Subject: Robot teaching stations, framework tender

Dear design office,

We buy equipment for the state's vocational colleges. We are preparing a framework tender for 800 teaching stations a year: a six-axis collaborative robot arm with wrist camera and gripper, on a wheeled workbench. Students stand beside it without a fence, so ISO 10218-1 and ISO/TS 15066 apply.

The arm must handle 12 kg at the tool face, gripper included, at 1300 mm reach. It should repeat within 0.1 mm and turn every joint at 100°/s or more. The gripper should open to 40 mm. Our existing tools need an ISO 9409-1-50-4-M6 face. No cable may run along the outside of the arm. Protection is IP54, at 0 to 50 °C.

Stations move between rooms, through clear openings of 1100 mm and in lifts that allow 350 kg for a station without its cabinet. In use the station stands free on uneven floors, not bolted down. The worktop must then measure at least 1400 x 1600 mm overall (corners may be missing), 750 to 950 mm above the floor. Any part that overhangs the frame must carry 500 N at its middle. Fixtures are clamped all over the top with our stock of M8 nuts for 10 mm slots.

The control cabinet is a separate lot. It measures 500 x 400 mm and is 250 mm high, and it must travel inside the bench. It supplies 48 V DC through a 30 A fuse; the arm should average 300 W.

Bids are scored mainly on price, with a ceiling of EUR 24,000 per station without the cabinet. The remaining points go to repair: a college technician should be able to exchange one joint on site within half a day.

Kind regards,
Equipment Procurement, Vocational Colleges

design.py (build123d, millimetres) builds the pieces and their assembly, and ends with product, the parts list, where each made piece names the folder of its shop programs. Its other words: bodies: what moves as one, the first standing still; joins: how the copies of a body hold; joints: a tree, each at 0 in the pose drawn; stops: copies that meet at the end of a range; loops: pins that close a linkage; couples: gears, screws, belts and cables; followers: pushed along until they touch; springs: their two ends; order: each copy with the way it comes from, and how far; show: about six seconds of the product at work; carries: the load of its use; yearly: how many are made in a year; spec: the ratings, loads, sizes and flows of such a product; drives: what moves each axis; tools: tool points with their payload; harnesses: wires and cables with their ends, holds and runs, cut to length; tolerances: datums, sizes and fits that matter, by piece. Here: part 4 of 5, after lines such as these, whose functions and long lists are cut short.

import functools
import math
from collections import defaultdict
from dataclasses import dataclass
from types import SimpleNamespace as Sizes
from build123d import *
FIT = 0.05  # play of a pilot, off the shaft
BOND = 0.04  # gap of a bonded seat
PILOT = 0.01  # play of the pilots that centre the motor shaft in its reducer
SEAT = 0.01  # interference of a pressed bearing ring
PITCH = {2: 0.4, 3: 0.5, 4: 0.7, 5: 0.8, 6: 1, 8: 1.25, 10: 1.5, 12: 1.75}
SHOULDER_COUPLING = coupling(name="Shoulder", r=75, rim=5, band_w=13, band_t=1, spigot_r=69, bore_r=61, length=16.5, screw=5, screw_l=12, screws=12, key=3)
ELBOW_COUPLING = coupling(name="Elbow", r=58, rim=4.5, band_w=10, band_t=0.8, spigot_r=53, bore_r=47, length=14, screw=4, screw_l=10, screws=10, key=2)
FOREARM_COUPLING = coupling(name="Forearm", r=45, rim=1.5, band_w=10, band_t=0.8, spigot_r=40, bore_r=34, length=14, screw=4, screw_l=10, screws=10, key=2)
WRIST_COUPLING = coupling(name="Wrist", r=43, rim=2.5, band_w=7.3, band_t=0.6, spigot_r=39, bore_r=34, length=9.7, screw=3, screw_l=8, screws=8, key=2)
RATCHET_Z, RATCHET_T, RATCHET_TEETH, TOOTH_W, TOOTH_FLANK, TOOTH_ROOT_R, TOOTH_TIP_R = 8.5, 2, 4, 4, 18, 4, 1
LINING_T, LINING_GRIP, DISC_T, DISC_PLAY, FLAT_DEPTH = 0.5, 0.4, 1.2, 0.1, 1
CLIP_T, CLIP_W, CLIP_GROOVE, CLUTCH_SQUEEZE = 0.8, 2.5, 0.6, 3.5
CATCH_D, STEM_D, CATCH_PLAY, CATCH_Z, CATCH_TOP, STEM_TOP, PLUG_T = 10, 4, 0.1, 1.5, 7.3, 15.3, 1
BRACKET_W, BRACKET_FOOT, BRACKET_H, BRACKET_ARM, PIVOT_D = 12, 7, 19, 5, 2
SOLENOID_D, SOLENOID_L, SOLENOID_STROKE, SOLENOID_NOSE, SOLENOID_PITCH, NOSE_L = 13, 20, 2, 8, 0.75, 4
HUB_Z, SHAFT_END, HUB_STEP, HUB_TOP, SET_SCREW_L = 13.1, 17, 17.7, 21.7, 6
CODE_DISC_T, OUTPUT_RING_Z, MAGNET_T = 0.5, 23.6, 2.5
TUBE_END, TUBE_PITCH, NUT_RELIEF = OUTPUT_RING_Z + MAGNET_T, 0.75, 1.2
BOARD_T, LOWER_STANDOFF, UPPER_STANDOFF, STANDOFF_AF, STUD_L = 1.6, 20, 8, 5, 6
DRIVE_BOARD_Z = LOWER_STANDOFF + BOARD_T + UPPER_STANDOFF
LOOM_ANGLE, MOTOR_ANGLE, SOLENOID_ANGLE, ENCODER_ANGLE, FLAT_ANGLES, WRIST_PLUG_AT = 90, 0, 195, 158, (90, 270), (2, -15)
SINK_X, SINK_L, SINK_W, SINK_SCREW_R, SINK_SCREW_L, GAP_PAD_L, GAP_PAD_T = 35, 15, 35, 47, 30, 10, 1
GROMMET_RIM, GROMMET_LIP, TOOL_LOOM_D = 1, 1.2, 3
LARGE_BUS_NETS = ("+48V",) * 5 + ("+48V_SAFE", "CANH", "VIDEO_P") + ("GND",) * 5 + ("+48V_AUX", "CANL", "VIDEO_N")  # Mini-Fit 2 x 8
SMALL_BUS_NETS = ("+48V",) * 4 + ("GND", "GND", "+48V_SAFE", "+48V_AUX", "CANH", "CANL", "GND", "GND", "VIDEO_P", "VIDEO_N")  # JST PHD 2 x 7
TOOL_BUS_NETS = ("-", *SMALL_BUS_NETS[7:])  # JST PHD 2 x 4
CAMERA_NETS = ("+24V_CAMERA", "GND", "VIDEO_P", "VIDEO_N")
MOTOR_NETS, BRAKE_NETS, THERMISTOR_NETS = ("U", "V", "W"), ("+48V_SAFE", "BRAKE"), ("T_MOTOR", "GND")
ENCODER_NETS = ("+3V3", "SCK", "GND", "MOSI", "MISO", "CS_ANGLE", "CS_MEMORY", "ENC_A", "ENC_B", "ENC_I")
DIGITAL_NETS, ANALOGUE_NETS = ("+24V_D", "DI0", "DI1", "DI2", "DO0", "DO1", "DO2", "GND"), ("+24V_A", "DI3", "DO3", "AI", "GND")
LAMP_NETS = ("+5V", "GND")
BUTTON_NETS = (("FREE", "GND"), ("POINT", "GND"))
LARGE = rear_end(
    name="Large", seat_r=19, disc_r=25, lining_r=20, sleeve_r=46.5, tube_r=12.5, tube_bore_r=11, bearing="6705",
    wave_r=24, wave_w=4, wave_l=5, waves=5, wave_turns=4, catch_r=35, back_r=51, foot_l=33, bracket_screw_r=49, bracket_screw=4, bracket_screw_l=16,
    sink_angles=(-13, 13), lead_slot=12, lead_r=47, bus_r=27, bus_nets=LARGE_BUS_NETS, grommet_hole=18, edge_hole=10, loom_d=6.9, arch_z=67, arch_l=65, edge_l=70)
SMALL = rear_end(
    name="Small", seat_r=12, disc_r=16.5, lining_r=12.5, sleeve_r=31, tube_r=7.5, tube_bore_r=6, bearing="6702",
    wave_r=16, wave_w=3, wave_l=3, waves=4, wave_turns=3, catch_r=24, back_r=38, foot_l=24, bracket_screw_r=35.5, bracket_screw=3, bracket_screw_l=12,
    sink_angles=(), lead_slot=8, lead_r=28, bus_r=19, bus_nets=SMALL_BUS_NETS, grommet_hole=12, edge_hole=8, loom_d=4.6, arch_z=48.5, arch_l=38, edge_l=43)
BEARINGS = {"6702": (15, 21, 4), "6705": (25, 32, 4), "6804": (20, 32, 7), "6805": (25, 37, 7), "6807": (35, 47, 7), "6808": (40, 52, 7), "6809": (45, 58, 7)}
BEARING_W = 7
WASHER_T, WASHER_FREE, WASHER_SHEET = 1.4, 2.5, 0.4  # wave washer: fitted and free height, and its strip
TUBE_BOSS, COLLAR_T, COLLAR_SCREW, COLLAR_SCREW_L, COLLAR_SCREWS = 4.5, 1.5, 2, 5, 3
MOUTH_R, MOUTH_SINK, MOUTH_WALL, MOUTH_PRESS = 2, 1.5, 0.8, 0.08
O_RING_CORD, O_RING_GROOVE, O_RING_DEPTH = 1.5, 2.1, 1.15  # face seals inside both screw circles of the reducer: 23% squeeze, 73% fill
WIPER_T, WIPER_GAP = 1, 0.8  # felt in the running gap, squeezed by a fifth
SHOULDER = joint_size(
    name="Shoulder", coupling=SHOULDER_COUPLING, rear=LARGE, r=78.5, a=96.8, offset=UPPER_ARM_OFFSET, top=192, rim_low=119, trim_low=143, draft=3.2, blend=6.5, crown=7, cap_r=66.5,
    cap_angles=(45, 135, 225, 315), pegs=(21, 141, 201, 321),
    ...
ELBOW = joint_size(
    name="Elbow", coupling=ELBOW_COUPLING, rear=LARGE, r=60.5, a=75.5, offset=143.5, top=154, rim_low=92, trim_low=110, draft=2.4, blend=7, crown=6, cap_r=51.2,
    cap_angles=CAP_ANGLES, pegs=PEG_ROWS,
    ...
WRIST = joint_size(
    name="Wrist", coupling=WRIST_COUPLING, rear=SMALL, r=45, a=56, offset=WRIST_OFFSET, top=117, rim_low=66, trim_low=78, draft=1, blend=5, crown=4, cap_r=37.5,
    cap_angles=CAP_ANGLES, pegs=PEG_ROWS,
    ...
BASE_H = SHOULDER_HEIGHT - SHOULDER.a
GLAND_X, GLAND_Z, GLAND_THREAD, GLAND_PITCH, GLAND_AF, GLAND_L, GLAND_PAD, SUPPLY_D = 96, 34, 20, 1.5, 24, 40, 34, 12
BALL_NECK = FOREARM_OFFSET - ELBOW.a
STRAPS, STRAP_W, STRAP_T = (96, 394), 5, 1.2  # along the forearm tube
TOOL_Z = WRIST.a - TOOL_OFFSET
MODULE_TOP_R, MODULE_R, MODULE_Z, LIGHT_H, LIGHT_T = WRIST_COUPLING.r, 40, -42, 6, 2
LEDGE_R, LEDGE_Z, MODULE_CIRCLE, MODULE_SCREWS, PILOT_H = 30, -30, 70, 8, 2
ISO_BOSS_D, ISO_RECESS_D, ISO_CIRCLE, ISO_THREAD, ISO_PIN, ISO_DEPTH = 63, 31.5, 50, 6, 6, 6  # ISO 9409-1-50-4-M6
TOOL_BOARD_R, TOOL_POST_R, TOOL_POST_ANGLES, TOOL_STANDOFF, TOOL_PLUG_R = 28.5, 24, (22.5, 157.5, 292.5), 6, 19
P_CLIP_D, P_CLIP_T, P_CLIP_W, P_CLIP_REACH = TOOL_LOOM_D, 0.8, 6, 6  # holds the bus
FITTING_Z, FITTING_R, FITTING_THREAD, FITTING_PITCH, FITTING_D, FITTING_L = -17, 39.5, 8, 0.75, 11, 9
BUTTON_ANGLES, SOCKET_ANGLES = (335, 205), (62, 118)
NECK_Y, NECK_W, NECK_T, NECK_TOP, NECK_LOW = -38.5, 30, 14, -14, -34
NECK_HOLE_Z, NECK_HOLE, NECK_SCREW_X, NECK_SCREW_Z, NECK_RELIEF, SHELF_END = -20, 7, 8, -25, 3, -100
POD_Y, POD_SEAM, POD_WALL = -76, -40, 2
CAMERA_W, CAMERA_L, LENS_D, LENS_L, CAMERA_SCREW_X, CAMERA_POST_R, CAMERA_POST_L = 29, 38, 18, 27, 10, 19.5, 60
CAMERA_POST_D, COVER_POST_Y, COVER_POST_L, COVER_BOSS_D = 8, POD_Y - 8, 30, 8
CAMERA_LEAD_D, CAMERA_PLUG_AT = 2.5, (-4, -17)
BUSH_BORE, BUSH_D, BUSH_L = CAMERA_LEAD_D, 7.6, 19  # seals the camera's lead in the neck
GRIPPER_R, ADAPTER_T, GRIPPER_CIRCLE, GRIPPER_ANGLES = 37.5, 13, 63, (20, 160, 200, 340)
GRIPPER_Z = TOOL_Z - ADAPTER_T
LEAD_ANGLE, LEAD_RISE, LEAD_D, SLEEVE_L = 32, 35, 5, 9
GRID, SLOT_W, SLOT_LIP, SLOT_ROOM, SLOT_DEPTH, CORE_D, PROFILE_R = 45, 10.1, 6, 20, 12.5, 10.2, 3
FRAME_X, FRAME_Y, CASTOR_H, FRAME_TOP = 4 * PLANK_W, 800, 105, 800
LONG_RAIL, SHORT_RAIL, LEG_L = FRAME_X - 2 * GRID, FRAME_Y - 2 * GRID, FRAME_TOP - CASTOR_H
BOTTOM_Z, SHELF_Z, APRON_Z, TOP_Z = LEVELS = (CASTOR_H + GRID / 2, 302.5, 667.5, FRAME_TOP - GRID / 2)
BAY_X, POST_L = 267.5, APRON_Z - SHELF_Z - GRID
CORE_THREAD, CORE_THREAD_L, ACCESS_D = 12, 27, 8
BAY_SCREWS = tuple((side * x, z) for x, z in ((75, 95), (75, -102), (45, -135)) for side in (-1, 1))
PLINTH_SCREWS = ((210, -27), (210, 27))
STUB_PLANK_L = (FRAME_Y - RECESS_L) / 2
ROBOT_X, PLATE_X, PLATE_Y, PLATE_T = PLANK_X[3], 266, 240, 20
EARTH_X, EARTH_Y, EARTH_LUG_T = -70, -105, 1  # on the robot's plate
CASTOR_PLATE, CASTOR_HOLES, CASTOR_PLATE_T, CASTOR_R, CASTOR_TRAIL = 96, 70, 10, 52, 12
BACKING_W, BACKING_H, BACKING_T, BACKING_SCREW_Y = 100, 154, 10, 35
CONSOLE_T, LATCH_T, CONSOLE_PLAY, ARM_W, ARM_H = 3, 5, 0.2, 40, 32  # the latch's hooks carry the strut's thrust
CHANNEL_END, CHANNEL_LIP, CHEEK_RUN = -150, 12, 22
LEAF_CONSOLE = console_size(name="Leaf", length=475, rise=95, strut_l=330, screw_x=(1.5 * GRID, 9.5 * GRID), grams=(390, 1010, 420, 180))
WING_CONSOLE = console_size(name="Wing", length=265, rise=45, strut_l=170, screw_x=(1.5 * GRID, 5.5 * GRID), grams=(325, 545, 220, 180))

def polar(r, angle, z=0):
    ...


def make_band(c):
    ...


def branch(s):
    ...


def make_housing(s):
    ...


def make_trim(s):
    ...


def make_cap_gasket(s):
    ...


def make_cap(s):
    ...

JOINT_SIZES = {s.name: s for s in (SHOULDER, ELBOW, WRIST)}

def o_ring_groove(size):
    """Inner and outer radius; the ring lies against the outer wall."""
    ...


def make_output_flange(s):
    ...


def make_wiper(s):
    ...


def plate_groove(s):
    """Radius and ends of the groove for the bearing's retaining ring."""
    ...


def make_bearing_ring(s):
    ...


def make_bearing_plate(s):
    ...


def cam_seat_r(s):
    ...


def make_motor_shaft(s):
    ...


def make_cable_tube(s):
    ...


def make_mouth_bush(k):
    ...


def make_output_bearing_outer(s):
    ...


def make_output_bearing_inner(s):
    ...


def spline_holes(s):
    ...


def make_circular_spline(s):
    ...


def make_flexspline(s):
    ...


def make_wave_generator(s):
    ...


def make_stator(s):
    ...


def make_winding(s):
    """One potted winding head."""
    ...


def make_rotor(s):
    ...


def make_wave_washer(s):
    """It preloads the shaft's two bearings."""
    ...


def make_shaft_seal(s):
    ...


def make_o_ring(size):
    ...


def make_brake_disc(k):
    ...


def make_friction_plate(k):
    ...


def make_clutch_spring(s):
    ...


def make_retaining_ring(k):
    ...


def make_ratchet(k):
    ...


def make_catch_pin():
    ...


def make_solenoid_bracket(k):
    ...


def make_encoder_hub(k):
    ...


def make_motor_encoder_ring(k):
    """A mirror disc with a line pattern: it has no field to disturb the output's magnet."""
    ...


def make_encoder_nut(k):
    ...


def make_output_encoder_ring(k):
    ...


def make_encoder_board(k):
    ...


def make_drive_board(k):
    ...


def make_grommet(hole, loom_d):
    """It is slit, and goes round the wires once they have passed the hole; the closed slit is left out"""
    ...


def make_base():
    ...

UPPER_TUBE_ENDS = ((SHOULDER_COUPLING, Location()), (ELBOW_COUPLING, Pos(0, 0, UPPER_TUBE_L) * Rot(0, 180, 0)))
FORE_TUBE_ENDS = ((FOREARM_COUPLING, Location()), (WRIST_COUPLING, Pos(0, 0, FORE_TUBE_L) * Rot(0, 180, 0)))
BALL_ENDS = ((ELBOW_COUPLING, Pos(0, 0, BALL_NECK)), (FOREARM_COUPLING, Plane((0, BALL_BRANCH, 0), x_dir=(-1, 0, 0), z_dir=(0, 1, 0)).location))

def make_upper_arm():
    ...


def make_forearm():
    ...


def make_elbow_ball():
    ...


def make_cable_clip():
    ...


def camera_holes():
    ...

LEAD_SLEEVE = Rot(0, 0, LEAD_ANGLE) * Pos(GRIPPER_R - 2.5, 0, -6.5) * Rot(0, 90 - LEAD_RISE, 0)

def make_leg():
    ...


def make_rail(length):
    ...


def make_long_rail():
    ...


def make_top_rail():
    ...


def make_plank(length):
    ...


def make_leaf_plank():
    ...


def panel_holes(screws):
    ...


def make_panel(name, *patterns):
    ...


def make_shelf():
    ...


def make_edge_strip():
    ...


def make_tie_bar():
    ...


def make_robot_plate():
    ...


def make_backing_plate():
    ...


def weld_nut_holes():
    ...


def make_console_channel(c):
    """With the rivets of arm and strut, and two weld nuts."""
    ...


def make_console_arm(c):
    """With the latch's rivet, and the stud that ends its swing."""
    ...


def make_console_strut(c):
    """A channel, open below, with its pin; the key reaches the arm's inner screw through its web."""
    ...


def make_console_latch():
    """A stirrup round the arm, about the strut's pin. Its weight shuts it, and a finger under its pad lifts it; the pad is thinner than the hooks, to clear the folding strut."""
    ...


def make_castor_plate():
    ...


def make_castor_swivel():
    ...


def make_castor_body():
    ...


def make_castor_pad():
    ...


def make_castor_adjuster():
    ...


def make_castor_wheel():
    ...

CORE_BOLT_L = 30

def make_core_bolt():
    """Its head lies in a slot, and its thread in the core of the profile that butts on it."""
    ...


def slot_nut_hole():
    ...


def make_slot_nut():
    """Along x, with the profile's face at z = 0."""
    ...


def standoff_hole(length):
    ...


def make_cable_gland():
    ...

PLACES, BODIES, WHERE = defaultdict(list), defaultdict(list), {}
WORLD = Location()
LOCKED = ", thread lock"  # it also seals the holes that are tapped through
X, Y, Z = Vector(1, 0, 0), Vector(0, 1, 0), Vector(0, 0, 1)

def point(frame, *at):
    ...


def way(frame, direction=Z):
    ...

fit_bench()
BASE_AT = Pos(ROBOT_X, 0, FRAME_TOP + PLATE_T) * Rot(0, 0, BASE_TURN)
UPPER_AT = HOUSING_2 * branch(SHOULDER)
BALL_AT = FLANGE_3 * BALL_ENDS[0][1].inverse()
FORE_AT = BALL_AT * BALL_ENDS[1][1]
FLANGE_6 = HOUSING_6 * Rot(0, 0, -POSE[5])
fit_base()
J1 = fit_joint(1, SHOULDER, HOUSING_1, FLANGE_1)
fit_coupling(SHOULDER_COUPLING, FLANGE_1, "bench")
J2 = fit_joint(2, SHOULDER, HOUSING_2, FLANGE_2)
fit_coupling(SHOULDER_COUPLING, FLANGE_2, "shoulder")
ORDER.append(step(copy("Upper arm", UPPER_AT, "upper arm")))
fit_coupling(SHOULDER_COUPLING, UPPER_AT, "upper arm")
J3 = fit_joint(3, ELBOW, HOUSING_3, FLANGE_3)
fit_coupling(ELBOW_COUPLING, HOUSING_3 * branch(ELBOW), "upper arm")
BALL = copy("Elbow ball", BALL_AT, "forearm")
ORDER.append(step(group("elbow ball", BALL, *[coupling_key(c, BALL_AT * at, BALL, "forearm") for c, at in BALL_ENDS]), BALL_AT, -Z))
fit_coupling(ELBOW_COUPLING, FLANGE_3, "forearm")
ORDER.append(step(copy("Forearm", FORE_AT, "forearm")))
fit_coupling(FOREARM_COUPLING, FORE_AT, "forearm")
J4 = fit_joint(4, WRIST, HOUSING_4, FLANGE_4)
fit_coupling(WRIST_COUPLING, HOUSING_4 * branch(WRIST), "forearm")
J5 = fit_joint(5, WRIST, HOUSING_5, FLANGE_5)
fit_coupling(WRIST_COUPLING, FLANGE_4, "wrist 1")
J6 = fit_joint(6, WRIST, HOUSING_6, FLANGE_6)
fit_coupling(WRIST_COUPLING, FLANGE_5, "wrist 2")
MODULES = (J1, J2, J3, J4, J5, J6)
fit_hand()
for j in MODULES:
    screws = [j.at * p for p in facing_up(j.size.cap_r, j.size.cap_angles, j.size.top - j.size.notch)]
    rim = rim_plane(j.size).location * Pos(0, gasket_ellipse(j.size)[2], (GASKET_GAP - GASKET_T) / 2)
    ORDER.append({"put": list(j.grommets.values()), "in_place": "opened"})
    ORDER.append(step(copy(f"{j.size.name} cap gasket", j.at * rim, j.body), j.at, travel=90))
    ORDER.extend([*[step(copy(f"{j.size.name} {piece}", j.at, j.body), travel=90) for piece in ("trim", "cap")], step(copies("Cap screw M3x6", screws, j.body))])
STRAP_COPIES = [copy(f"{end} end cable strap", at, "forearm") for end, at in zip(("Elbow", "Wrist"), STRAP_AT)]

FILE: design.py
# ================================================================ wiring
# Rails, all from the control box, which holds the mains parts, the safety relay, the contactor, and a brake chopper on the arm's side of it
#   +48V       the bridges; all six at rated torque and full speed draw 28 A, 6.3 of them in the wrists. A 30 A fuse in the box and five AWG18 wires a pole
#              reach to the elbow, whose board feeds the wrists through a 10 A fuse and four AWG22 wires a pole. The two lesser rails return on the same ground.
#   +48V_SAFE  1.6 A fuse: the brake solenoids, and each drive board's +12V for its gate drivers. No motor can feed it back.
#   +48V_AUX   1.6 A fuse, always on: each drive board's +3V3 for controller and encoders, and the tool board.
#   +24V       tool board: 1.5 A for the two tool sockets, each behind a self-resetting fuse of 1 A, and the camera behind one of 0.2 A.
#   +5V        tool board, 0.4 A: status ring and controller.
# The handset's stop button has the drives ramp down; the relay then opens +48V_SAFE and the contactor +48V. Either takes the torque off, the first sets the brakes,
# and the encoders go on counting. Each encoder board keeps its joint's turn in a ferroelectric memory.
# Loads
#   motor J1 to J6      three half bridges on the joint's drive board, socket J3, "Jn motor"; the large ones have a thermistor, socket J6
#   brake J1 to J6      low-side switch on the same board, socket J4, "Jn brake": 48 V for 30 ms, one joint after the other, then a quarter of the time
#   encoders J1 to J6   the board's controller, socket J5, "Jn encoders"
#   buttons, sockets    inputs and outputs of the tool board, on leads of their own
#   camera              24 V from the tool board, socket J6, "Camera lead"; its pictures go to the box as 100BASE-T1 on a pair of the bus; it switches its lamp itself
#   gripper             24 V from the five-pin tool socket; DO3 shuts it, DI3 reports a grip, "Gripper lead"
HARNESSES = []
BOX_X, BOX_Y, BOX_Z = BAY_X - 250, -205, APRON_Z - 70  # from here the cables go on to the control box
COLOURS = {"+48V": "red", "+48V_SAFE": "violet", "+48V_AUX": "white", "+24V_D": "brown", "+24V_A": "brown", "+5V": "red", "+3V3": "orange", "GND": "black",
           "+24V_CAMERA": "brown", "VIDEO_P": "orange", "VIDEO_N": "grey", "CANH": "yellow", "CANL": "blue", "U": "red", "V": "yellow", "W": "blue", "BRAKE": "blue"}
ARM_CABLE, WRIST_CABLE = ("16x1 screened", SUPPLY_D), ("14x0.34", 8)
ARM_AMPS, WRIST_AMPS, WRIST_FUSE, RAIL_AMPS = 30, 8, 10, 1
SHAFT_PLUG, BRANCH_PLUG, MOTOR_PLUG, BRAKE_PLUG, ENCODER_PLUG, THERMISTOR_PLUG, WRIST_PLUG = "J1", "J2", "J3", "J4", "J5", "J6", "J7"


def plug(board, ref, **more):
    return {"board": board, "ref": ref, **more}


def leads(unit, frame, at, out, row, pitch):
    return {"on": unit, "by": "lead", "at": point(frame, at), "out": way(frame, out), "row": way(frame, row), "pitch": pitch}


def wires(nets, size, amps):
    return [[net, f"a.{pin}", f"b.{pin}", f"{size} {COLOURS.get(net, 'grey')}", amps] for pin, net in enumerate(nets, 1)]


def harness(name, after, a, b, run, conductors, holds=None):
    HARNESSES.append({"name": name, "after": after, "ends": {"a": a, "b": b}, "holds": holds or {}, "runs": [["a", *run, "b"]], "wires": conductors})
    return HARNESSES[-1]


def bus_wires(nets, amps):
    """Loose fine-stranded wires, which bear the joints' twist; those of CAN and of the video are twisted in pairs, without a jacket."""
    heavy = f"AWG{18 if nets is LARGE_BUS_NETS else 22} flex PTFE"
    kinds = {"+48V": (heavy, amps), "GND": (heavy, amps + 2 * RAIL_AMPS), "+48V_SAFE": ("AWG26 flex PTFE", RAIL_AMPS), "+48V_AUX": ("AWG26 flex PTFE", RAIL_AMPS)}
    loom = [(pin, net, *kinds.get(net, ("AWG26 flex PTFE twisted pair", 0.05))) for pin, net in enumerate(nets, 1)]
    return [[net, f"a.{pin}", f"b.{pin}", f"{size} {COLOURS[net]}", round(load / nets.count(net), 2)] for pin, net, size, load in loom]


def grip(j, which):
    """A hold in the joint's shaft or edge grommet, which is closed with the joint in the middle of its travel."""
    name = j.grommets[which]
    return {f"{j.axis} {which}": {"by": name, "after": name, "at": point(WHERE[name], 0, 0, BOARD_T / 2), "along": way(j.rear)}}


def bus_cable(kind, d, start, end, loom):
    """The stretch of a loom that keeps its jacket."""
    cores = [[net, str(pin), str(pin), COLOURS[net] + " 0.14 mm2" * ("AWG26" in size), amps] for pin, (net, _, _, size, amps) in enumerate(loom, 1)]
    return {"kind": f"{kind} robot cable with two twisted pairs", "d": d, "from": start, "to": end, "cores": cores}


def through_link(line, body, at, ends, cable, loom):
    """The jacket runs from spigot to spigot of a link, where nothing twists; the bare cores go on into both joints."""
    for name, (c, place) in zip(("in", "out"), ends):
        line["ends"][name] = {"by": "strip", "at": point(at * place, 0, 0, c.length), "along": way(at * place, -Z), "body": body}
    line["wires"] = [[net, a, a.replace("a", "in"), *rest] for net, a, _, *rest in line["wires"]] + [[net, b.replace("b", "out"), b, *rest] for net, _, b, *rest in loom]
    line["cables"] = [bus_cable(*cable, "in", "out", loom)]


def shaft_arch(j):
    """Over the board, between the shaft's grommet and its plug."""
    k = j.size.rear
    return [k.arch_l, point(j.rear, polar(k.bus_r / 2, LOOM_ANGLE + 180, k.arch_z))]


def edge_arch(j):
    """Over the board's edge, between the branch's plug and its grommet."""
    k = j.size.rear
    return [k.edge_l, point(j.rear, polar((k.bus_r + k.loom_r) / 2, LOOM_ANGLE, k.arch_z - 1))]


def shaft_way(j):
    """From the grommet through the hollow shaft."""
    return [point(j.at, 0, 0, z) for z in (j.size.deck, j.size.seat, 0)]


def branch_way(j):
    """From the edge grommet down beside the motor, and into the branch."""
    s = j.size
    return [point(j.at, 0, s.rear.loom_r + 2, s.a + 10), point(j.at, 0, s.rear.loom_r + 14, s.a)]


def wire_joint(j):
    s, k = j.size, j.size.rear
    exit_z, outside = s.stack_z + (s.stack_l + s.winding_l) / 2 - 2, k.sleeve_r + 7
    tails = lambda y, pitch: leads(j.winding, j.at, Vector(math.sqrt((s.winding_r - 0.3) ** 2 - y ** 2), y, exit_z), X, Y, pitch)
    way_up = lambda y: [point(j.at, k.sleeve_r, y, exit_z), point(j.rear, outside, y, 8), point(j.rear, outside, y, DRIVE_BOARD_Z)]
    if k is LARGE:
        harness(f"{j.axis} motor", j.board, tails(-1.5, 2.5), plug(j.board, MOTOR_PLUG, fitted_in_place=True),
                [105, *way_up(-1.5), point(j.rear, SINK_X + 4, 0, k.arch_z)], wires(MOTOR_NETS, "AWG14 PTFE", s.amps))
        harness(f"{j.axis} thermistor", j.board, tails(4.2, 0.9), plug(j.board, THERMISTOR_PLUG), [85, *way_up(4.5), point(j.rear, k.sleeve_r, 12, k.arch_z - 17)],
                wires(THERMISTOR_NETS, "AWG28 PTFE", 0.001))
    else:
        harness(f"{j.axis} motor", j.board, tails(0, 2), plug(j.board, MOTOR_PLUG, fitted_in_place=True), [55, *way_up(0)], wires(MOTOR_NETS, "AWG22 silicone", s.amps))
    coil_back = polar(k.solenoid_r, SOLENOID_ANGLE, BRACKET_H + SOLENOID_L) + X * (SOLENOID_D / 2 - 2)
    harness(f"{j.axis} brake", j.board, leads(j.solenoid, j.rear, coil_back, Z, Y, 2), plug(j.board, BRAKE_PLUG),
            [25, point(j.rear, coil_back + Vector(1, -6, 9))], wires(BRAKE_NETS, "AWG26 PTFE", 0.2))
    harness(f"{j.axis} encoders", j.board, plug(j.encoder_board, "J1"), plug(j.board, ENCODER_PLUG),
            [22, point(j.rear, polar(k.notch_r + 8, ENCODER_ANGLE, DRIVE_BOARD_Z - 1.7))], wires(ENCODER_NETS, "AWG32 PTFE", 0.05))


def wire_bus():
    """Each loom lies in its link before the next joint goes on over it, so the arm parts at a plug at every joint.

    The ends that pass a hollow shaft get their housings afterwards; then the slit grommets close round the wires."""
    alike = {"keyed": "no need: both bus sockets of a board are wired alike"}
    shaft = lambda j: plug(j.board, SHAFT_PLUG, after=j.module, fitted_in_place=True, **alike)
    branch_plug = lambda j: plug(j.board, BRANCH_PLUG, after=j.module, **alike)
    arm_wires, wrist_wires = bus_wires(LARGE_BUS_NETS, ARM_AMPS), bus_wires(SMALL_BUS_NETS, WRIST_AMPS)

    jacket_end = {"by": "strip", "at": point(BASE_AT, 35, 0, GLAND_Z), "along": way(BASE_AT, -X)}
    supply = harness("Supply", "Cable gland-1", jacket_end, shaft(J1), [205, *shaft_way(J1)[::-1], "J1 shaft", *shaft_arch(J1)], arm_wires, grip(J1, "shaft"))
    supply["ends"]["box"] = {"by": "open", "at": [BOX_X, BOX_Y, BOX_Z], "out": [1, 0, 0]}
    supply["holds"]["gland"] = {"by": "Cable gland-1", "at": point(BASE_AT, GLAND_X + GLAND_L / 2 - 5, 0, GLAND_Z), "along": way(BASE_AT, X)}
    supply["runs"].append(["box", 680, [BAY_X, BOX_Y, APRON_Z + 45], [ROBOT_X - 10, BOX_Y, FRAME_TOP], point(BASE_AT, 184, -45, GLAND_Z), "gland", 76, "a"])
    supply["cables"] = [bus_cable(*ARM_CABLE, "box", "a", arm_wires)]  # one round jacket, which the gland seals and grips

    harness("Shoulder bus", J1.module, branch_plug(J1), shaft(J2), [*edge_arch(J1), "J1 edge", 200, *branch_way(J1), *shaft_way(J2)[::-1], "J2 shaft", *shaft_arch(J2)],
            arm_wires, grip(J1, "edge") | grip(J2, "shaft"))
    upper = harness("Upper arm bus", J2.module, branch_plug(J2), branch_plug(J3), [], arm_wires, grip(J2, "edge") | grip(J3, "edge"))
    upper["runs"] = [["a", *edge_arch(J2), "J2 edge", 80, *branch_way(J2), "in"], ["in", 460, "out"], ["out", 50, branch_way(J3)[0], "J3 edge", *edge_arch(J3), "b"]]
    through_link(upper, "upper arm", UPPER_AT, UPPER_TUBE_ENDS, ARM_CABLE, arm_wires)
    fore = harness("Forearm bus", J3.module, plug(J3.board, WRIST_PLUG), branch_plug(J4), [],
                   [["+48V_WRIST>+48V" if net == "+48V" else net, *rest] for net, *rest in wrist_wires], grip(J3, "shaft") | grip(J4, "edge"))
    fore["runs"] = [["a", 45, point(J3.rear, Vector(WRIST_PLUG_AT) / 2 + Z * 54), "J3 shaft", 235, *shaft_way(J3), point(BALL_AT, 0, 12, 12), "in"],
                    ["in", 425, "out"], ["out", 45, branch_way(J4)[0], "J4 edge", *edge_arch(J4), "b"]]
    through_link(fore, "forearm", FORE_AT, FORE_TUBE_ENDS, WRIST_CABLE, wrist_wires)
    for j, onward in ((J4, J5), (J5, J6)):
        harness(f"{j.axis} bus", j.module, shaft(j), branch_plug(onward),
                [*shaft_arch(j), f"{j.axis} shaft", 135, *shaft_way(j), branch_way(onward)[0], f"{onward.axis} edge", *edge_arch(onward)], wrist_wires, grip(j, "shaft") | grip(onward, "edge"))

    clip = {"clip": {"by": "Cable clip-1", "at": point(WHERE["Cable clip-1"], -P_CLIP_REACH, 0, P_CLIP_D / 2 + P_CLIP_T), "along": way(WHERE["Cable clip-1"], Y)}}
    loop = [point(FLANGE_6, polar(r, TOOL_POST_ANGLES[2] + turn, z)) for r, turn, z in ((10, -170, -17), (20, -120, -14), (22, -60, -13), (15, 70, -16), (6, 110, -15))]
    unused = len(SMALL_BUS_NETS) - len(TOOL_BUS_NETS)
    tool_wires = [[net, start, f"b.{pin}", size, RAIL_AMPS / 2 if net == "GND" else amps] for pin, (net, start, _, size, amps) in enumerate(wrist_wires[unused:], 1) if net in TOOL_BUS_NETS]
    harness("Tool bus", J6.module, shaft(J6), plug("Tool board-1", "J1"), [*shaft_arch(J6), "J6 shaft", 185, *shaft_way(J6), *loop[:3], "clip", 55, *loop[3:]], tool_wires, grip(J6, "shaft") | clip)


def wire_camera():
    """From the tool board through the neck, while the end module is still open at its top."""
    at = FLANGE_6
    neck = {"neck": {"by": "Neck grommet-1", "after": "Neck grommet-1", "at": point(at, 0, NECK_Y - NECK_T + BUSH_L / 2, NECK_HOLE_Z), "along": way(at, Y)}}
    socket = {"on": "Camera-1", "by": "JST SH 4", "at": point(at, 0, POD_Y, POD_SEAM), "out": way(at), "row": way(at, X)}
    line = harness("Camera lead", "Camera-1", plug("Tool board-1", "J6"), socket, [35, "neck", 45], [], neck)
    cores = [[net, str(pin), str(pin), COLOURS[net], 0.1] for pin, net in enumerate(CAMERA_NETS, 1)]
    line["cables"] = [{"kind": "4x0.05 twisted pair cable", "d": CAMERA_LEAD_D, "from": "a", "to": "b", "cores": cores}]


def wire_earth():
    """Bonds the plate, and through their bolts the arm and the bench, to the control box."""
    x = ROBOT_X + EARTH_X
    lug = {"on": "Earth screw-1", "by": "ring M5", "at": [x, EARTH_Y, FRAME_TOP + PLATE_T], "out": [0, -1, 0], "row": [0, 0, 1]}
    box = {"by": "open", "at": [BOX_X, BOX_Y + 10, BOX_Z], "out": [1, 0, 0]}
    harness("Earth", "Earth screw-1", lug, box, [440, [x, EARTH_Y - 50, FRAME_TOP], [BAY_X, BOX_Y + 10, APRON_Z + 45]], [["PE", "a.1", "b.1", "2.5 mm2 green-yellow"]])


def wire_hand():
    at, board, camera = FLANGE_6, "Tool board-1", "Camera-1"
    fittings = zip(("Digital tool socket-1", "Analogue tool socket-1", "Teach button-1", "Teach button-2"), (*SOCKET_ANGLES, *BUTTON_ANGLES), (DIGITAL_NETS, ANALOGUE_NETS, *BUTTON_NETS))
    for ref, (fitting, angle, nets) in enumerate(fittings, 2):
        tail = leads(fitting, at, polar(FITTING_R - FITTING_L, angle, FITTING_Z), -polar(1, angle), polar(1, angle + 90), 0.85)
        harness(f"{fitting} leads", "@tool flange", tail, plug(board, f"J{ref}", fitted_in_place=True), [26, point(at, polar(TOOL_PLUG_R + 1, angle, FITTING_Z))],
                [[*wire[:4], 1] if len(nets) > 2 and wire[0] in (nets[0], "GND") else wire for wire in wires(nets, "AWG28 PTFE", 0.1)])
    harness("Lamp lead", "Lamp board-1", leads(camera, at, Vector(CAMERA_W / 2 - 2, POD_Y, POD_SEAM - CAMERA_L), -Z, Y, 1), plug("Lamp board-1", "J1"), [18], wires(LAMP_NETS, "AWG28 PTFE", 0.15))


def wire_gripper():
    # Its lead arches up under the wrist and ends in the rear tool socket; led on to the forearm, it could not follow the wrist's travel
    at, angle = FLANGE_6, SOCKET_ANGLES[1]
    sleeve_at = at * Pos(0, 0, GRIPPER_Z) * LEAD_SLEEVE
    arch = [point(at, polar(r, turn, z)) for r, turn, z in ((76, 42, -42), (88, 68, -16), (102, 102, -10))]
    cores = (("+24V_A", "brown", 1), ("DI3", "white", 0.01), ("DO3", "black", 0.01), ("GND", "blue", 1))
    HARNESSES.append({
        "name": "Gripper lead",
        "ends": {"a": {"on": "Gripper body-1", "by": "lead", "at": point(sleeve_at, 0, 0, SLEEVE_L), "out": way(sleeve_at)},
                 "b": {"on": "Analogue tool socket-1", "by": "M8 5", "at": point(at, polar(FITTING_R + 2.5, angle, FITTING_Z)), "out": way(at, polar(1, angle)), "row": way(at)}},
        "runs": [["a", 185, *arch, "b"]],
        "cables": [{"kind": "4x0.34 robot cable", "d": LEAD_D, "from": "a", "to": "b",
                    "cores": [[net, str(pin), str(ANALOGUE_NETS.index(net) + 1), colour, amps] for pin, (net, colour, amps) in enumerate(cores, 1)]}]})


for j in MODULES:
    wire_joint(j)
wire_bus()
wire_camera()
wire_earth()
wire_hand()
wire_gripper()

# ================================================================ parts list
PIECES = {}
DARK, CAP_GREY, LIGHT, SILVER, BENCH_GREY = "#5b5957 paint", "#565656 plastic", "#a9aaac paint", "#d4d5d8 paint", "#a4a4a6 paint"
BARE, CAST, EXTRUDED = "aluminium 6061-T6", "aluminium A356", "aluminium 6063-T6"


def made(name, material, finish, **more):
    PIECES[name] = {"folder": name.lower().replace(" ", "_"), "material": material, "finish": finish, **more}


def bought(name, sold_as, material, finish, grams, **more):
    PIECES[name] = {"bought": sold_as, "material": material, "finish": finish, "grams": grams, **more}


def tapped(holes):
    return [{"male": False, "d": holes.d, "pitch": PITCH[holes.d], "from": point(p, 0, 0, 0), "to": point(p, 0, 0, -holes.thread)} for p in holes.places]


def stud(d, pitch, start, end):
    return [{"male": True, "d": d, "pitch": pitch, "from": [0, 0, start], "to": [0, 0, end]}]


for s in JOINT_SIZES.values():
    made(f"{s.name} housing", CAST, DARK)
    made(f"{s.name} cap", "PC-ABS", CAP_GREY)
    made(f"{s.name} trim", "PC-ABS", SILVER)
    made(f"{s.name} cap gasket", "foam", "#4a4a4a rubber")
    made(f"{s.name} output flange", "aluminium 7075-T6" if s is ELBOW else BARE, "aluminium")  # the elbow's is the most highly stressed
    made(f"{s.name} bearing plate", BARE, "aluminium")
    made(f"{s.name} motor shaft", "steel C45", "steel")
    made(f"{s.name} cable tube", "steel C45", "steel", threads=stud(2 * s.rear.tube_r, TUBE_PITCH, s.deck + TUBE_END, s.deck + HUB_TOP))
    reducer = f"strain wave reducer, hollow hat unit {s.gear}, {s.ratio} to 1, {s.rated} N m, with crossed roller bearing"
    for piece, grams in zip(("crossed roller outer ring", "crossed roller inner ring", "circular spline", "flexspline", "wave generator"), s.gear_grams):
        bought(f"{s.name} {piece}", reducer, "alloy steel", "bright steel", grams)
    PIECES[f"{s.name} circular spline"]["threads"] = tapped(spline_holes(s))
    motor = f"frameless torque motor {2 * s.stator_r:g} x {s.stack_l}, bore {2 * s.rotor_bore_r:g}, {s.motor_torque} N m, 48 V, {s.amps} A" + ", with thermistor" * (s.rear is LARGE)
    bought(f"{s.name} motor stator", motor, "laminated silicon steel", "steel", s.motor_grams[0])
    bought(f"{s.name} motor winding", motor, "copper, potted", "copper", s.motor_grams[1] / 2)
    bought(f"{s.name} motor rotor", motor, "steel ring with neodymium magnets", "nickel", s.motor_grams[2])
    bought(f"{s.name} shaft seal", f"shaft seal {s.seal[0]} x {s.seal[1]} x {s.seal_w}, NBR", "rubber NBR", "black rubber", s.seal[0] / 10)
    bought(f"{s.name} wave washer", f"wave washer for bearing {s.front_bearing}, {WASHER_FREE} free, 40 N at {WASHER_T}", "spring steel", "blackened steel", round(s.gear / 40, 1), flexible=True)
    k = s.rear
    slip = LINING_GRIP * s.wave_newtons * (k.disc_r + k.lining_r) / 1000
    bought(f"{s.name} clutch spring", f"crest-to-crest wave spring {2 * k.wave_r} x {2 * (k.wave_r - k.wave_w)} x {s.wave_t}, {k.wave_turns} turns, {k.wave_l + CLUTCH_SQUEEZE} free, "
           f"{s.wave_newtons} N at {k.wave_l}, for a brake of {slip:.2g} N m", "spring steel", "blackened steel", round(0.045 * k.wave_r * k.wave_w * s.wave_t * k.wave_turns, 1), flexible=True)
    bought(f"{s.name} felt wiper", f"self-adhesive felt strip {WIPER_T} thick", "felt", "grey felt", round(s.r ** 2 / 18000, 2))
    seat_d = BEARINGS[s.rear_bearing][1]
    bought(f"{s.name} bearing retaining ring", f"spiral retaining ring for a {seat_d} bore, {CLIP_T} thick", "spring steel", "blackened steel", round(seat_d / 21, 1), flexible=True)
    for piece, size in (("O-ring", s.brim_o_ring), ("output O-ring", s.spline_o_ring)):
        PIECES[f"{s.name} {piece}"] = {"bought": f"ORING {size}x{O_RING_CORD}"}
for k in (LARGE, SMALL):
    made(f"{k.name} brake disc", "stainless steel 304", "stainless steel")
    made(f"{k.name} ratchet", "steel C45", "blackened steel")
    made(f"{k.name} solenoid bracket", BARE, "aluminium")
    made(f"{k.name} encoder hub", BARE, "aluminium")
    made(f"{k.name} mouth bush", "acetal (POM)", "white plastic")
    made(f"{k.name} encoder nut", BARE, "aluminium", threads=[thread | {"male": False} for thread in stud(2 * k.tube_r, TUBE_PITCH, TUBE_END, HUB_TOP + NUT_RELIEF)])
    made(f"{k.name} encoder board", "FR4", "green")
    made(f"{k.name} drive board", "FR4", "green")
    bought(f"{k.name} friction plate", f"friction lining ring {2 * k.disc_r:g} x {2 * k.lining_r:g} x {LINING_T} for a torque limiter, dry, coefficient {LINING_GRIP}", "organic friction lining",
           "#5a4634 plastic", round(k.disc_r ** 2 / 900, 1))
    bought(f"{k.name} retaining ring", f"spiral retaining ring for a {2 * k.seat_r} shaft, {CLIP_T} thick", "spring steel", "blackened steel", round(k.seat_r / 10, 1), flexible=True)
    bought(f"{k.name} motor encoder ring", f"reflective encoder disc {2 * k.tip_r} x {2 * k.hub_r}, 225 lines an inch, with index", "stainless steel", "bright steel", round(k.tip_r / 8, 1))
    bought(f"{k.name} output encoder ring", f"absolute magnetic encoder ring {2 * k.tip_r} x {2 * k.magnet_r:g}, two poles, 0.68 T", "bonded magnet", "blackened steel",
           round(0.006 * math.pi * (k.tip_r ** 2 - k.magnet_r ** 2) * MAGNET_T))
    for piece, hole in (("grommet", k.grommet_hole), ("edge grommet", k.edge_hole)):
        bought(f"{k.name} {piece}", f"slit rubber grommet, hole {hole}, bore {k.loom_d}", "rubber", "black rubber", round(hole ** 2 / 250, 1))
bought("Tool bus grommet", f"slit rubber grommet, hole {SMALL.grommet_hole}, bore {TOOL_LOOM_D}", "rubber", "black rubber", 0.6)
made("Catch pin", "steel C45", "blackened steel")
made("Brake lever", "stainless steel 304", "stainless steel")
made("Brake spring", "spring steel", "steel")
made("Heat sink", EXTRUDED, "aluminium")
SOLENOID = f"tubular push solenoid {SOLENOID_D} x {SOLENOID_L} with through rod, stroke {SOLENOID_STROKE}, 12 V 2 W holds 5 N, a 48 V pulse starts with 4 N, thread lock"
bought("Brake solenoid", SOLENOID, "steel and copper", "zinc steel", 16, threads=stud(SOLENOID_NOSE, SOLENOID_PITCH, BRACKET_H, BRACKET_H - NOSE_L))
bought("Solenoid plunger", SOLENOID, "steel", "steel", 3)
bought("Cable clip", "nylon P-clip for 3 mm cable, M3", "nylon PA66", "white plastic", 0.2)
bought("Spring plug", f"sealing disc DIN 470 {CATCH_D}", "steel", "zinc steel", 0.6)
bought("Thermal pad", f"self-adhesive thermal pad {SINK_W} x {GAP_PAD_L}, 5 W/m K, 1.3 thick and squeezed to {GAP_PAD_T}", "silicone", "#7f9bb3 rubber", 1.3)
for kind, (inside, outside, width) in BEARINGS.items():
    for ring, share in (("inner", 0.3), ("outer", 0.7)):
        grams = round(share * (outside ** 2 - inside ** 2) * width * 0.0042, 1)
        bought(f"Bearing {kind} {ring} ring", f"thin section ball bearing {kind}, {inside} x {outside} x {width}, sealed", "bearing steel", "bright steel", grams)
for c in (SHOULDER_COUPLING, ELBOW_COUPLING, FOREARM_COUPLING, WRIST_COUPLING):
    made(f"{c.name} seam band", "rubber EPDM", "#2c2c2e rubber")
made("Base", CAST, "#b9bcc2 paint")
made("Upper arm", CAST, DARK)
made("Elbow ball", CAST, LIGHT)
made("Forearm", BARE, DARK)
made("End module", BARE, "aluminium")
made("Tool flange", BARE, "aluminium")
made("Light ring", "acrylic", "clear")
made("Camera window", "acrylic", "clear")
made("Camera carrier", EXTRUDED, "aluminium")
made("Camera post", BARE, "aluminium")

made("Pod cover", "PC-ABS", SILVER)
made("Pod nose", "PC-ABS", SILVER)
made("Pod gasket", "foam", "#9a9a9c rubber")
made("Neck gasket", "foam", "#9a9a9c rubber")
made("Tool board", "FR4", "green")
made("Lamp board", "FR4", "white")
made("Gripper adapter", BARE, "black anodised")
made("Finger", EXTRUDED, "black anodised")
made("Finger pad", "rubber NBR", "black rubber")
for name in ("Leg", "Long rail", "Short rail", "Top rail", "Bay post", "Plank", "Short plank", "Leaf plank", "Tie bar", "Backing plate"):
    made(name, EXTRUDED, "anodised aluminium")
for name in ("Long plinth panel", "Short plinth panel", "Long apron panel", "Short apron panel", "Side panel", "Front bay panel", "Partition"):
    made(name, "phenolic laminate", "#aeadad plastic")
made("Shelf", "aluminium 5052-H32", BENCH_GREY)
made("Edge strip", "aluminium 5052-H32", "aluminium")
made("Castor plate", "mild steel S235", "zinc steel")
made("Robot plate", BARE, "aluminium")

GRIPPER = "parallel gripper with servo motor, encoder, rack and pinion, 50 mm stroke, 185 N, 24 V"
CASTOR = "levelling castor 375 kg, stem M12"
bought("Gripper body", GRIPPER, "aluminium", "black paint", 860)
bought("Gripper jaw", GRIPPER, "steel", "bright steel", 40)
bought("Gripper pinion", GRIPPER, "steel", "bright steel", 4)
bought("Camera", "colour camera module 5 MP, autofocus, 100BASE-T1 and power on one JST SH socket, 24 V 2.4 W, with 5 V lamp port", "aluminium", "black paint", 70, threads=tapped(camera_holes()))
bought("Teach button", "sealed push button M8, momentary, 24 V 0.1 A", "stainless steel", "grey plastic", 4, threads=stud(FITTING_THREAD, FITTING_PITCH, 0, -FITTING_L))
bought("Digital tool socket", "panel socket M8, 8 pins, 30 V 1.5 A, with leads", "brass", "nickel", 5, threads=stud(FITTING_THREAD, FITTING_PITCH, 0, -FITTING_L))
bought("Analogue tool socket", "panel socket M8, 5 pins, 30 V 1.5 A, with leads", "brass", "nickel", 5, threads=stud(FITTING_THREAD, FITTING_PITCH, 0, -FITTING_L))
bought("Cable gland", "cable gland M20 x 1.5 with bend guard, IP68", "PA6", "black plastic", 14, threads=stud(GLAND_THREAD, GLAND_PITCH, 0, -10))
bought("Neck grommet", f"slit rubber sleeve grommet for a {NECK_HOLE} hole, bore {BUSH_BORE}", "rubber", "black rubber", 1)
for name in ("Elbow end cable strap", "Wrist end cable strap"):
    bought(name, f"cable tie {STRAP_W} x 360", "PA6", "black plastic", 2, flexible=True)
bought("Core bolt", f"central bolt M12 x {CORE_BOLT_L} for slot 10", "steel", "zinc steel", 30, threads=stud(CORE_THREAD, PITCH[12], -SLOT_LIP - 1, -CORE_BOLT_L))
bought("Flange screw M8x16", "flanged button screw ISO 7380-2 M8 x 16, 10.9", "steel", "zinc steel", 11, threads=stud(8, PITCH[8], 0, -16))
bought("Slot nut", "sliding slot nut for profile, slot 10, M8", "steel", "zinc steel", 18, threads=tapped(slot_nut_hole()))
for c in (LEAF_CONSOLE, WING_CONSOLE):
    for part, grams in zip(("channel", "arm", "strut", "latch"), c.grams):
        bought(f"{c.name} console {part}", f"folding console {c.length - BACKING_T} x {-CHANNEL_END} with strut and {LATCH_T} mm latch, 100 kg a pair", "structural steel S355", "zinc steel", grams)
    PIECES[f"{c.name} console channel"]["threads"] = tapped(weld_nut_holes())
bought("Castor swivel", CASTOR, "steel", "zinc steel", 300, threads=stud(CORE_THREAD, PITCH[12], CASTOR_H - CASTOR_PLATE_T, CASTOR_H))
bought("Castor body", CASTOR, "aluminium", "#dcdad4 paint", 520)
bought("Castor pad", CASTOR, "steel", "black rubber", 160)
bought("Castor adjuster", CASTOR, "PA6", "#8c2018 plastic", 25)
bought("Castor wheel", CASTOR, "PA6", "black plastic", 85)
for length in (TOOL_STANDOFF, UPPER_STANDOFF, LOWER_STANDOFF, COVER_POST_L, WRIST.post_l, ELBOW.post_l, SHOULDER.post_l):
    bought(f"Standoff M3x{length}", f"male-female hexagon standoff M3 x {length} + {STUD_L}, {STANDOFF_AF} across flats, brass", "brass", "brass", round(0.18 * length, 1),
           threads=tapped(standoff_hole(length)) + stud(3, PITCH[3], 0, -STUD_L))
for name in PLACES:
    for kind, standard in (("Cap screw", "ISO4762"), ("Sunk screw", "ISO10642"), ("Button screw", "ISO7380"), ("Set screw", "ISO4026"), ("Dowel", "ISO2338"), ("Washer", "ISO7089")):
        if name.startswith(kind):
            PIECES[name] = {"bought": name.replace(kind, standard).removesuffix(LOCKED)}
for name in ("Cap screw M12x25", "Button screw M5x10"):
    PIECES[name]["finish"] = "zinc steel"
PIECES["Earth screw"] = {"bought": "ISO7380 M5x10"}
PIECES["Pivot pin"] = {"bought": f"ISO2338 {PIVOT_D}x{BRACKET_W}"}

# ================================================================ sizes that are held closer than the general tolerance
TOLERANCES = {}


def sized(r, z, band, at=WORLD):
    return {"at": point(at, 0, 0, z), "d": round(2 * r, 3), "size": band}


def levelled(r, z, band):
    return {"at": [0, r, z], "place": band}


def spigot_fit(c, at=WORLD):
    return sized(c.spigot_r - FIT / 2, 1.5, "h7", at)


def skirt_fit(c, at=WORLD):
    return sized(c.spigot_r, 1.5, "H7", at)


def gland_fits(size, floor, into):
    """Walls and floor of an O-ring's groove, which is cut toward into."""
    inner, outer = o_ring_groove(size)
    return sized(inner, floor - into * 0.5, "h10"), sized(outer, floor - into * 0.5, "H10"), levelled((inner + outer) / 2, floor, 0.05)


def held(name, seat, *features):
    """The piece is located by the face at seat, a radius and a height, and by its first fit."""
    TOLERANCES[name] = {"general": "ISO 2768-mK", "datums": [[0, *seat], [0, features[0]["d"] / 2, features[0]["at"][2]]], "features": list(features)}


for s in JOINT_SIZES.values():
    k, (front_d, front_seat), (rear_d, rear_seat) = s.rear, *(BEARINGS[kind][:2] for kind in (s.front_bearing, s.rear_bearing))
    front_z, rear_z, seal_z, stack_z = s.gear_z - BEARING_W / 2, s.bearing_z + BEARING_W / 2, s.seat - s.seal_w / 2, s.stack_z + s.stack_l / 2
    groove_r, groove_z, _ = plate_groove(s)
    held(f"{s.name} output flange", (front_seat / 2 + 3, s.gear_z), sized(s.spline_r, s.gear_z + 2, "H6"), sized(front_seat / 2, front_z, "H7"), sized(k.foot_r, -3, "H7"), skirt_fit(s.coupling),
         levelled(front_seat / 2 - 1, s.washer_z, 0.05), levelled(k.collar_screw_r, -TUBE_BOSS, 0.05), *gland_fits(s.spline_o_ring, s.gear_z - O_RING_DEPTH, -1))
    held(f"{s.name} bearing plate", (s.stator_r, s.seat), sized(s.spline_r - PILOT / 2, s.plate_z - 0.5, "h6"), sized(s.gear_r - FIT / 2, s.plate_z + 0.5, "h7"),
         sized((rear_seat - SEAT) / 2, rear_z, "JS7"), sized(s.seal[1] / 2, seal_z, "H8"), levelled(s.spline_r + 2, s.plate_z, 0.05), levelled(rear_seat / 2 - 0.5, s.bearing_z + BEARING_W, 0.05),
         sized(groove_r, s.bearing_z - CLIP_T / 2, "H11"), levelled(groove_r - CLIP_GROOVE / 2, groove_z, 0.05), *gland_fits(s.brim_o_ring, s.plate_z + O_RING_DEPTH, 1))
    held(f"{s.name} motor shaft", (rear_d / 2 + 0.5, s.bearing_z + BEARING_W), sized((rear_d + SEAT) / 2, rear_z, "js5"), sized((front_d + SEAT) / 2, front_z, "js5"),
         sized(cam_seat_r(s) + s.cam_press / 2, s.ring_z, "js5"), sized(s.seal[0] / 2, seal_z, "h8") | {"ra": 0.4}, sized(s.rotor_bore_r - BOND / 2, stack_z, "h7"), sized(k.seat_r - BOND / 2, s.deck + RATCHET_Z, "h7"),
         levelled(front_d / 2 + 0.5, s.gear_z, 0.05), levelled(k.seat_r + 0.3, s.deck + k.clutch_z, 0.1), levelled(s.shaft_bore_r + 0.5, s.deck + SHAFT_END, 0.1))
    held(f"{s.name} cable tube", (k.collar_screw_r, -TUBE_BOSS), sized(k.foot_r - PILOT / 2, -3, "h6"), sized(k.tube_r, s.deck + HUB_STEP + 2, "h6"), levelled(k.tube_r + 0.25, s.deck + HUB_STEP, 0.1),
         sized(k.tube_bore_r, 0, "H8"))
    held(f"{s.name} housing", (s.stator_r + 2, s.seat), sized(s.gear_r, s.brim_z, "H7"), sized(s.stator_r + BOND / 2, stack_z, "H8"), spigot_fit(s.coupling, branch(s)),
         levelled(k.sleeve_r - 1.5, s.deck, 0.1))
for k in (LARGE, SMALL):
    held(f"{k.name} encoder hub", (k.seat_r - 0.7, SHAFT_END), sized(k.seat_r, HUB_Z + 1, "H7"), sized((BEARINGS[k.bearing][1] + PILOT) / 2, HUB_STEP + 2, "H6"), sized(k.hub_r - BOND / 2, HUB_STEP + 2, "h7"))
    held(f"{k.name} mouth bush", (k.tube_bore_r - 0.3, k.bush_l), sized(k.tube_bore_r + MOUTH_PRESS / 2, k.bush_l / 2, "js9"))
    held(f"{k.name} encoder nut", (k.tube_r + 0.5, HUB_TOP), sized(k.magnet_r - BOND / 2, OUTPUT_RING_Z + 1, "h7"))
held("Base", (SHOULDER_COUPLING.r - 3, BASE_H), spigot_fit(SHOULDER_COUPLING, Pos(0, 0, BASE_H)))
for name, ends in (("Upper arm", UPPER_TUBE_ENDS), ("Forearm", FORE_TUBE_ENDS)):
    held(name, (ends[0][0].r - 2, 0), *[skirt_fit(c, at) for c, at in ends])
held("Elbow ball", (ELBOW_COUPLING.r - 2, BALL_NECK), *[spigot_fit(c, at) for c, at in BALL_ENDS])
held("End module", (MODULE_TOP_R - 2, 0), spigot_fit(WRIST_COUPLING), sized(LEDGE_R, MODULE_Z + 1, "H7"))
held("Tool flange", (MODULE_R - 2, MODULE_Z), sized(LEDGE_R - FIT / 2, MODULE_Z + 1, "h7"), sized(ISO_RECESS_D / 2, TOOL_Z + 3, "H7"), sized(ISO_BOSS_D / 2, TOOL_Z + 2, "h8"))
held("Gripper adapter", (GRIPPER_R - 3, TOOL_Z), sized((ISO_RECESS_D - FIT) / 2, TOOL_Z + 1.5, "h7"))


def placed(name, piece):
    return [place * piece for place in PLACES[name]]


if __name__ == "__main__":
    assembly = Compound(children=[
        *placed("Leg", make_leg()),  # Leg
        *placed("Long rail", make_long_rail()),  # Long rail
        *placed("Short rail", make_rail(SHORT_RAIL)),  # Short rail
        *placed("Top rail", make_top_rail()),  # Top rail
        *placed("Bay post", make_rail(POST_L)),  # Bay post
        *placed("Plank", make_plank(FRAME_Y)),  # Plank
        *placed("Short plank", make_plank(STUB_PLANK_L)),  # Short plank
        *placed("Leaf plank", make_leaf_plank()),  # Leaf plank
        *placed("Shelf", make_shelf()),  # Shelf
        *placed("Edge strip", make_edge_strip()),  # Edge strip
        *placed("Tie bar", make_tie_bar()),  # Tie bar
        *placed("Robot plate", make_robot_plate()),  # Robot plate
        *placed("Long plinth panel", make_panel("Long plinth panel")),  # Long plinth panel
        *placed("Short plinth panel", make_panel("Short plinth panel", panel_holes(PLINTH_SCREWS))),  # Short plinth panel
        *placed("Long apron panel", make_panel("Long apron panel")),  # Long apron panel
        *placed("Short apron panel", make_panel("Short apron panel")),  # Short apron panel
        *placed("Side panel", make_panel("Side panel")),  # Side panel
        *placed("Partition", make_panel("Partition")),  # Partition
        *placed("Front bay panel", make_panel("Bay panel", panel_holes(BAY_SCREWS))),  # Front bay panel
        *placed("Backing plate", make_backing_plate()),  # Backing plate
        *placed("Leaf console channel", make_console_channel(LEAF_CONSOLE)),  # Leaf console channel
        *placed("Leaf console arm", make_console_arm(LEAF_CONSOLE)),  # Leaf console arm
        *placed("Leaf console strut", make_console_strut(LEAF_CONSOLE)),  # Leaf console strut
        *placed("Leaf console latch", make_console_latch()),  # Leaf console latch
        *placed("Wing console channel", make_console_channel(WING_CONSOLE)),  # Wing console channel
        *placed("Wing console arm", make_console_arm(WING_CONSOLE)),  # Wing console arm
        *placed("Wing console strut", make_console_strut(WING_CONSOLE)),  # Wing console strut
        *placed("Wing console latch", make_console_latch()),  # Wing console latch
        *placed("Castor plate", make_castor_plate()),  # Castor plate
        *placed("Castor swivel", make_castor_swivel()),  # Castor swivel
        *placed("Castor body", make_castor_body()),  # Castor body
        *placed("Castor pad", make_castor_pad()),  # Castor pad
        *placed("Castor adjuster", make_castor_adjuster()),  # Castor adjuster
        *placed("Castor wheel", make_castor_wheel()),  # Castor wheel
        *placed("Core bolt", make_core_bolt()),  # Core bolt
        *placed("Slot nut", make_slot_nut()),  # Slot nut
        *placed("Base", make_base()),  # Base
        *placed("Cable clip", make_cable_clip()),  # Cable clip
        *placed("Cable gland", make_cable_gland()),  # Cable gland
        *placed("Upper arm", make_upper_arm()),  # Upper arm
        *placed("Elbow ball", make_elbow_ball()),  # Elbow ball
        *placed("Forearm", make_forearm()),  # Forearm
        *placed("Shoulder seam band", make_band(SHOULDER_COUPLING)),  # Shoulder seam band
        *placed("Elbow seam band", make_band(ELBOW_COUPLING)),  # Elbow seam band
        *placed("Forearm seam band", make_band(FOREARM_COUPLING)),  # Forearm seam band
        *placed("Wrist seam band", make_band(WRIST_COUPLING)),  # Wrist seam band
        *placed("Shoulder housing", make_housing(SHOULDER)),  # Shoulder housing
        *placed("Shoulder trim", make_trim(SHOULDER)),  # Shoulder trim
        *placed("Shoulder cap gasket", make_cap_gasket(SHOULDER)),  # Shoulder cap gasket
        *placed("Shoulder felt wiper", make_wiper(SHOULDER)),  # Shoulder felt wiper
        *placed("Shoulder cap", make_cap(SHOULDER)),  # Shoulder cap
        *placed("Shoulder output flange", make_output_flange(SHOULDER)),  # Shoulder output flange
        *placed("Shoulder bearing plate", make_bearing_plate(SHOULDER)),  # Shoulder bearing plate
        *placed("Shoulder motor shaft", make_motor_shaft(SHOULDER)),  # Shoulder motor shaft
        *placed("Shoulder cable tube", make_cable_tube(SHOULDER)),  # Shoulder cable tube
        *placed("Shoulder crossed roller outer ring", make_output_bearing_outer(SHOULDER)),  # Shoulder crossed roller outer ring
        *placed("Shoulder crossed roller inner ring", make_output_bearing_inner(SHOULDER)),  # Shoulder crossed roller inner ring
        *placed("Shoulder circular spline", make_circular_spline(SHOULDER)),  # Shoulder circular spline
        *placed("Shoulder flexspline", make_flexspline(SHOULDER)),  # Shoulder flexspline
        *placed("Shoulder wave generator", make_wave_generator(SHOULDER)),  # Shoulder wave generator
        *placed("Shoulder motor stator", make_stator(SHOULDER)),  # Shoulder motor stator
        *placed("Shoulder motor winding", make_winding(SHOULDER)),  # Shoulder motor winding
        *placed("Shoulder motor rotor", make_rotor(SHOULDER)),  # Shoulder motor rotor
        *placed("Shoulder shaft seal", make_shaft_seal(SHOULDER)),  # Shoulder shaft seal
        *placed("Shoulder wave washer", make_wave_washer(SHOULDER)),  # Shoulder wave washer
        *placed("Shoulder O-ring", make_o_ring(SHOULDER.brim_o_ring)),  # Shoulder O-ring
        *placed("Shoulder output O-ring", make_o_ring(SHOULDER.spline_o_ring)),  # Shoulder output O-ring
        *placed("Shoulder bearing retaining ring", make_bearing_ring(SHOULDER)),  # Shoulder bearing retaining ring
        *placed("Shoulder clutch spring", make_clutch_spring(SHOULDER)),  # Shoulder clutch spring
        *placed("Elbow housing", make_housing(ELBOW)),  # Elbow housing
        *placed("Elbow trim", make_trim(ELBOW)),  # Elbow trim
        *placed("Elbow cap gasket", make_cap_gasket(ELBOW)),  # Elbow cap gasket
        *placed("Elbow felt wiper", make_wiper(ELBOW)),  # Elbow felt wiper
        *placed("Elbow cap", make_cap(ELBOW)),  # Elbow cap
        *placed("Elbow output flange", make_output_flange(ELBOW)),  # Elbow output flange
        *placed("Elbow bearing plate", make_bearing_plate(ELBOW)),  # Elbow bearing plate
        *placed("Elbow motor shaft", make_motor_shaft(ELBOW)),  # Elbow motor shaft
        *placed("Elbow cable tube", make_cable_tube(ELBOW)),  # Elbow cable tube
        *placed("Elbow crossed roller outer ring", make_output_bearing_outer(ELBOW)),  # Elbow crossed roller outer ring
        *placed("Elbow crossed roller inner ring", make_output_bearing_inner(ELBOW)),  # Elbow crossed roller inner ring
        *placed("Elbow circular spline", make_circular_spline(ELBOW)),  # Elbow circular spline
        *placed("Elbow flexspline", make_flexspline(ELBOW)),  # Elbow flexspline
        *placed("Elbow wave generator", make_wave_generator(ELBOW)),  # Elbow wave generator
        *placed("Elbow motor stator", make_stator(ELBOW)),  # Elbow motor stator
        *placed("Elbow motor winding", make_winding(ELBOW)),  # Elbow motor winding
        *placed("Elbow motor rotor", make_rotor(ELBOW)),  # Elbow motor rotor
        *placed("Elbow shaft seal", make_shaft_seal(ELBOW)),  # Elbow shaft seal
        *placed("Elbow wave washer", make_wave_washer(ELBOW)),  # Elbow wave washer
        *placed("Elbow O-ring", make_o_ring(ELBOW.brim_o_ring)),  # Elbow O-ring
        *placed("Elbow output O-ring", make_o_ring(ELBOW.spline_o_ring)),  # Elbow output O-ring
        *placed("Elbow bearing retaining ring", make_bearing_ring(ELBOW)),  # Elbow bearing retaining ring
        *placed("Elbow clutch spring", make_clutch_spring(ELBOW)),  # Elbow clutch spring
        *placed("Wrist housing", make_housing(WRIST)),  # Wrist housing
        *placed("Wrist trim", make_trim(WRIST)),  # Wrist trim
        *placed("Wrist cap gasket", make_cap_gasket(WRIST)),  # Wrist cap gasket
        *placed("Wrist felt wiper", make_wiper(WRIST)),  # Wrist felt wiper
        *placed("Wrist cap", make_cap(WRIST)),  # Wrist cap
        *placed("Wrist output flange", make_output_flange(WRIST)),  # Wrist output flange
        *placed("Wrist bearing plate", make_bearing_plate(WRIST)),  # Wrist bearing plate
        *placed("Wrist motor shaft", make_motor_shaft(WRIST)),  # Wrist motor shaft
        *placed("Wrist cable tube", make_cable_tube(WRIST)),  # Wrist cable tube
        *placed("Wrist crossed roller outer ring", make_output_bearing_outer(WRIST)),  # Wrist crossed roller outer ring
        *placed("Wrist crossed roller inner ring", make_output_bearing_inner(WRIST)),  # Wrist crossed roller inner ring
        *placed("Wrist circular spline", make_circular_spline(WRIST)),  # Wrist circular spline
        *placed("Wrist flexspline", make_flexspline(WRIST)),  # Wrist flexspline
        *placed("Wrist wave generator", make_wave_generator(WRIST)),  # Wrist wave generator
        *placed("Wrist motor stator", make_stator(WRIST)),  # Wrist motor stator
        *placed("Wrist motor winding", make_winding(WRIST)),  # Wrist motor winding
        *placed("Wrist motor rotor", make_rotor(WRIST)),  # Wrist motor rotor
        *placed("Wrist shaft seal", make_shaft_seal(WRIST)),  # Wrist shaft seal
        *placed("Wrist wave washer", make_wave_washer(WRIST)),  # Wrist wave washer
        *placed("Wrist O-ring", make_o_ring(WRIST.brim_o_ring)),  # Wrist O-ring
        *placed("Wrist output O-ring", make_o_ring(WRIST.spline_o_ring)),  # Wrist output O-ring
        *placed("Wrist bearing retaining ring", make_bearing_ring(WRIST)),  # Wrist bearing retaining ring
        *placed("Wrist clutch spring", make_clutch_spring(WRIST)),  # Wrist clutch spring
        *placed("Large brake disc", make_brake_disc(LARGE)),  # Large brake disc
        *placed("Large friction plate", make_friction_plate(LARGE)),  # Large friction plate
        *placed("Large retaining ring", make_retaining_ring(LARGE)),  # Large retaining ring
        *placed("Large solenoid bracket", make_solenoid_bracket(LARGE)),  # Large solenoid bracket
        *placed("Large ratchet", make_ratchet(LARGE)),  # Large ratchet
        *placed("Large encoder hub", make_encoder_hub(LARGE)),  # Large encoder hub
        *placed("Large motor encoder ring", make_motor_encoder_ring(LARGE)),  # Large motor encoder ring
        *placed("Large output encoder ring", make_output_encoder_ring(LARGE)),  # Large output encoder ring
        *placed("Large encoder board", make_encoder_board(LARGE)),  # Large encoder board
        *placed("Large drive board", make_drive_board(LARGE)),  # Large drive board
        *placed("Large grommet", make_grommet(LARGE.grommet_hole, LARGE.loom_d)),  # Large grommet
        *placed("Large edge grommet", make_grommet(LARGE.edge_hole, LARGE.loom_d)),  # Large edge grommet
        *placed("Large encoder nut", make_encoder_nut(LARGE)),  # Large encoder nut
        *placed("Large mouth bush", make_mouth_bush(LARGE)),  # Large mouth bush
        *placed("Small brake disc", make_brake_disc(SMALL)),  # Small brake disc
        *placed("Small friction plate", make_friction_plate(SMALL)),  # Small friction plate
        *placed("Small retaining ring", make_retaining_ring(SMALL)),  # Small retaining ring
        *placed("Small solenoid bracket", make_solenoid_bracket(SMALL)),  # Small solenoid bracket
        *placed("Small ratchet", make_ratchet(SMALL)),  # Small ratchet
        *placed("Small encoder hub", make_encoder_hub(SMALL)),  # Small encoder hub
        *placed("Small motor encoder ring", make_motor_encoder_ring(SMALL)),  # Small motor encoder ring
        *placed("Small output encoder ring", make_output_encoder_ring(SMALL)),  # Small output encoder ring
        *placed("Small encoder board", make_encoder_board(SMALL)),  # Small encoder board
        *placed("Small drive board", make_drive_board(SMALL)),  # Small drive board
        *placed("Small grommet", make_grommet(SMALL.grommet_hole, SMALL.loom_d)),  # Small grommet
        *placed("Small edge grommet", make_grommet(SMALL.edge_hole, SMALL.loom_d)),  # Small edge grommet
        *placed("Small encoder nut", make_encoder_nut(SMALL)),  # Small encoder nut
        *placed("Small mouth bush", make_mouth_bush(SMALL)),  # Small mouth bush
        *placed("Catch pin", make_catch_pin()),  # Catch pin
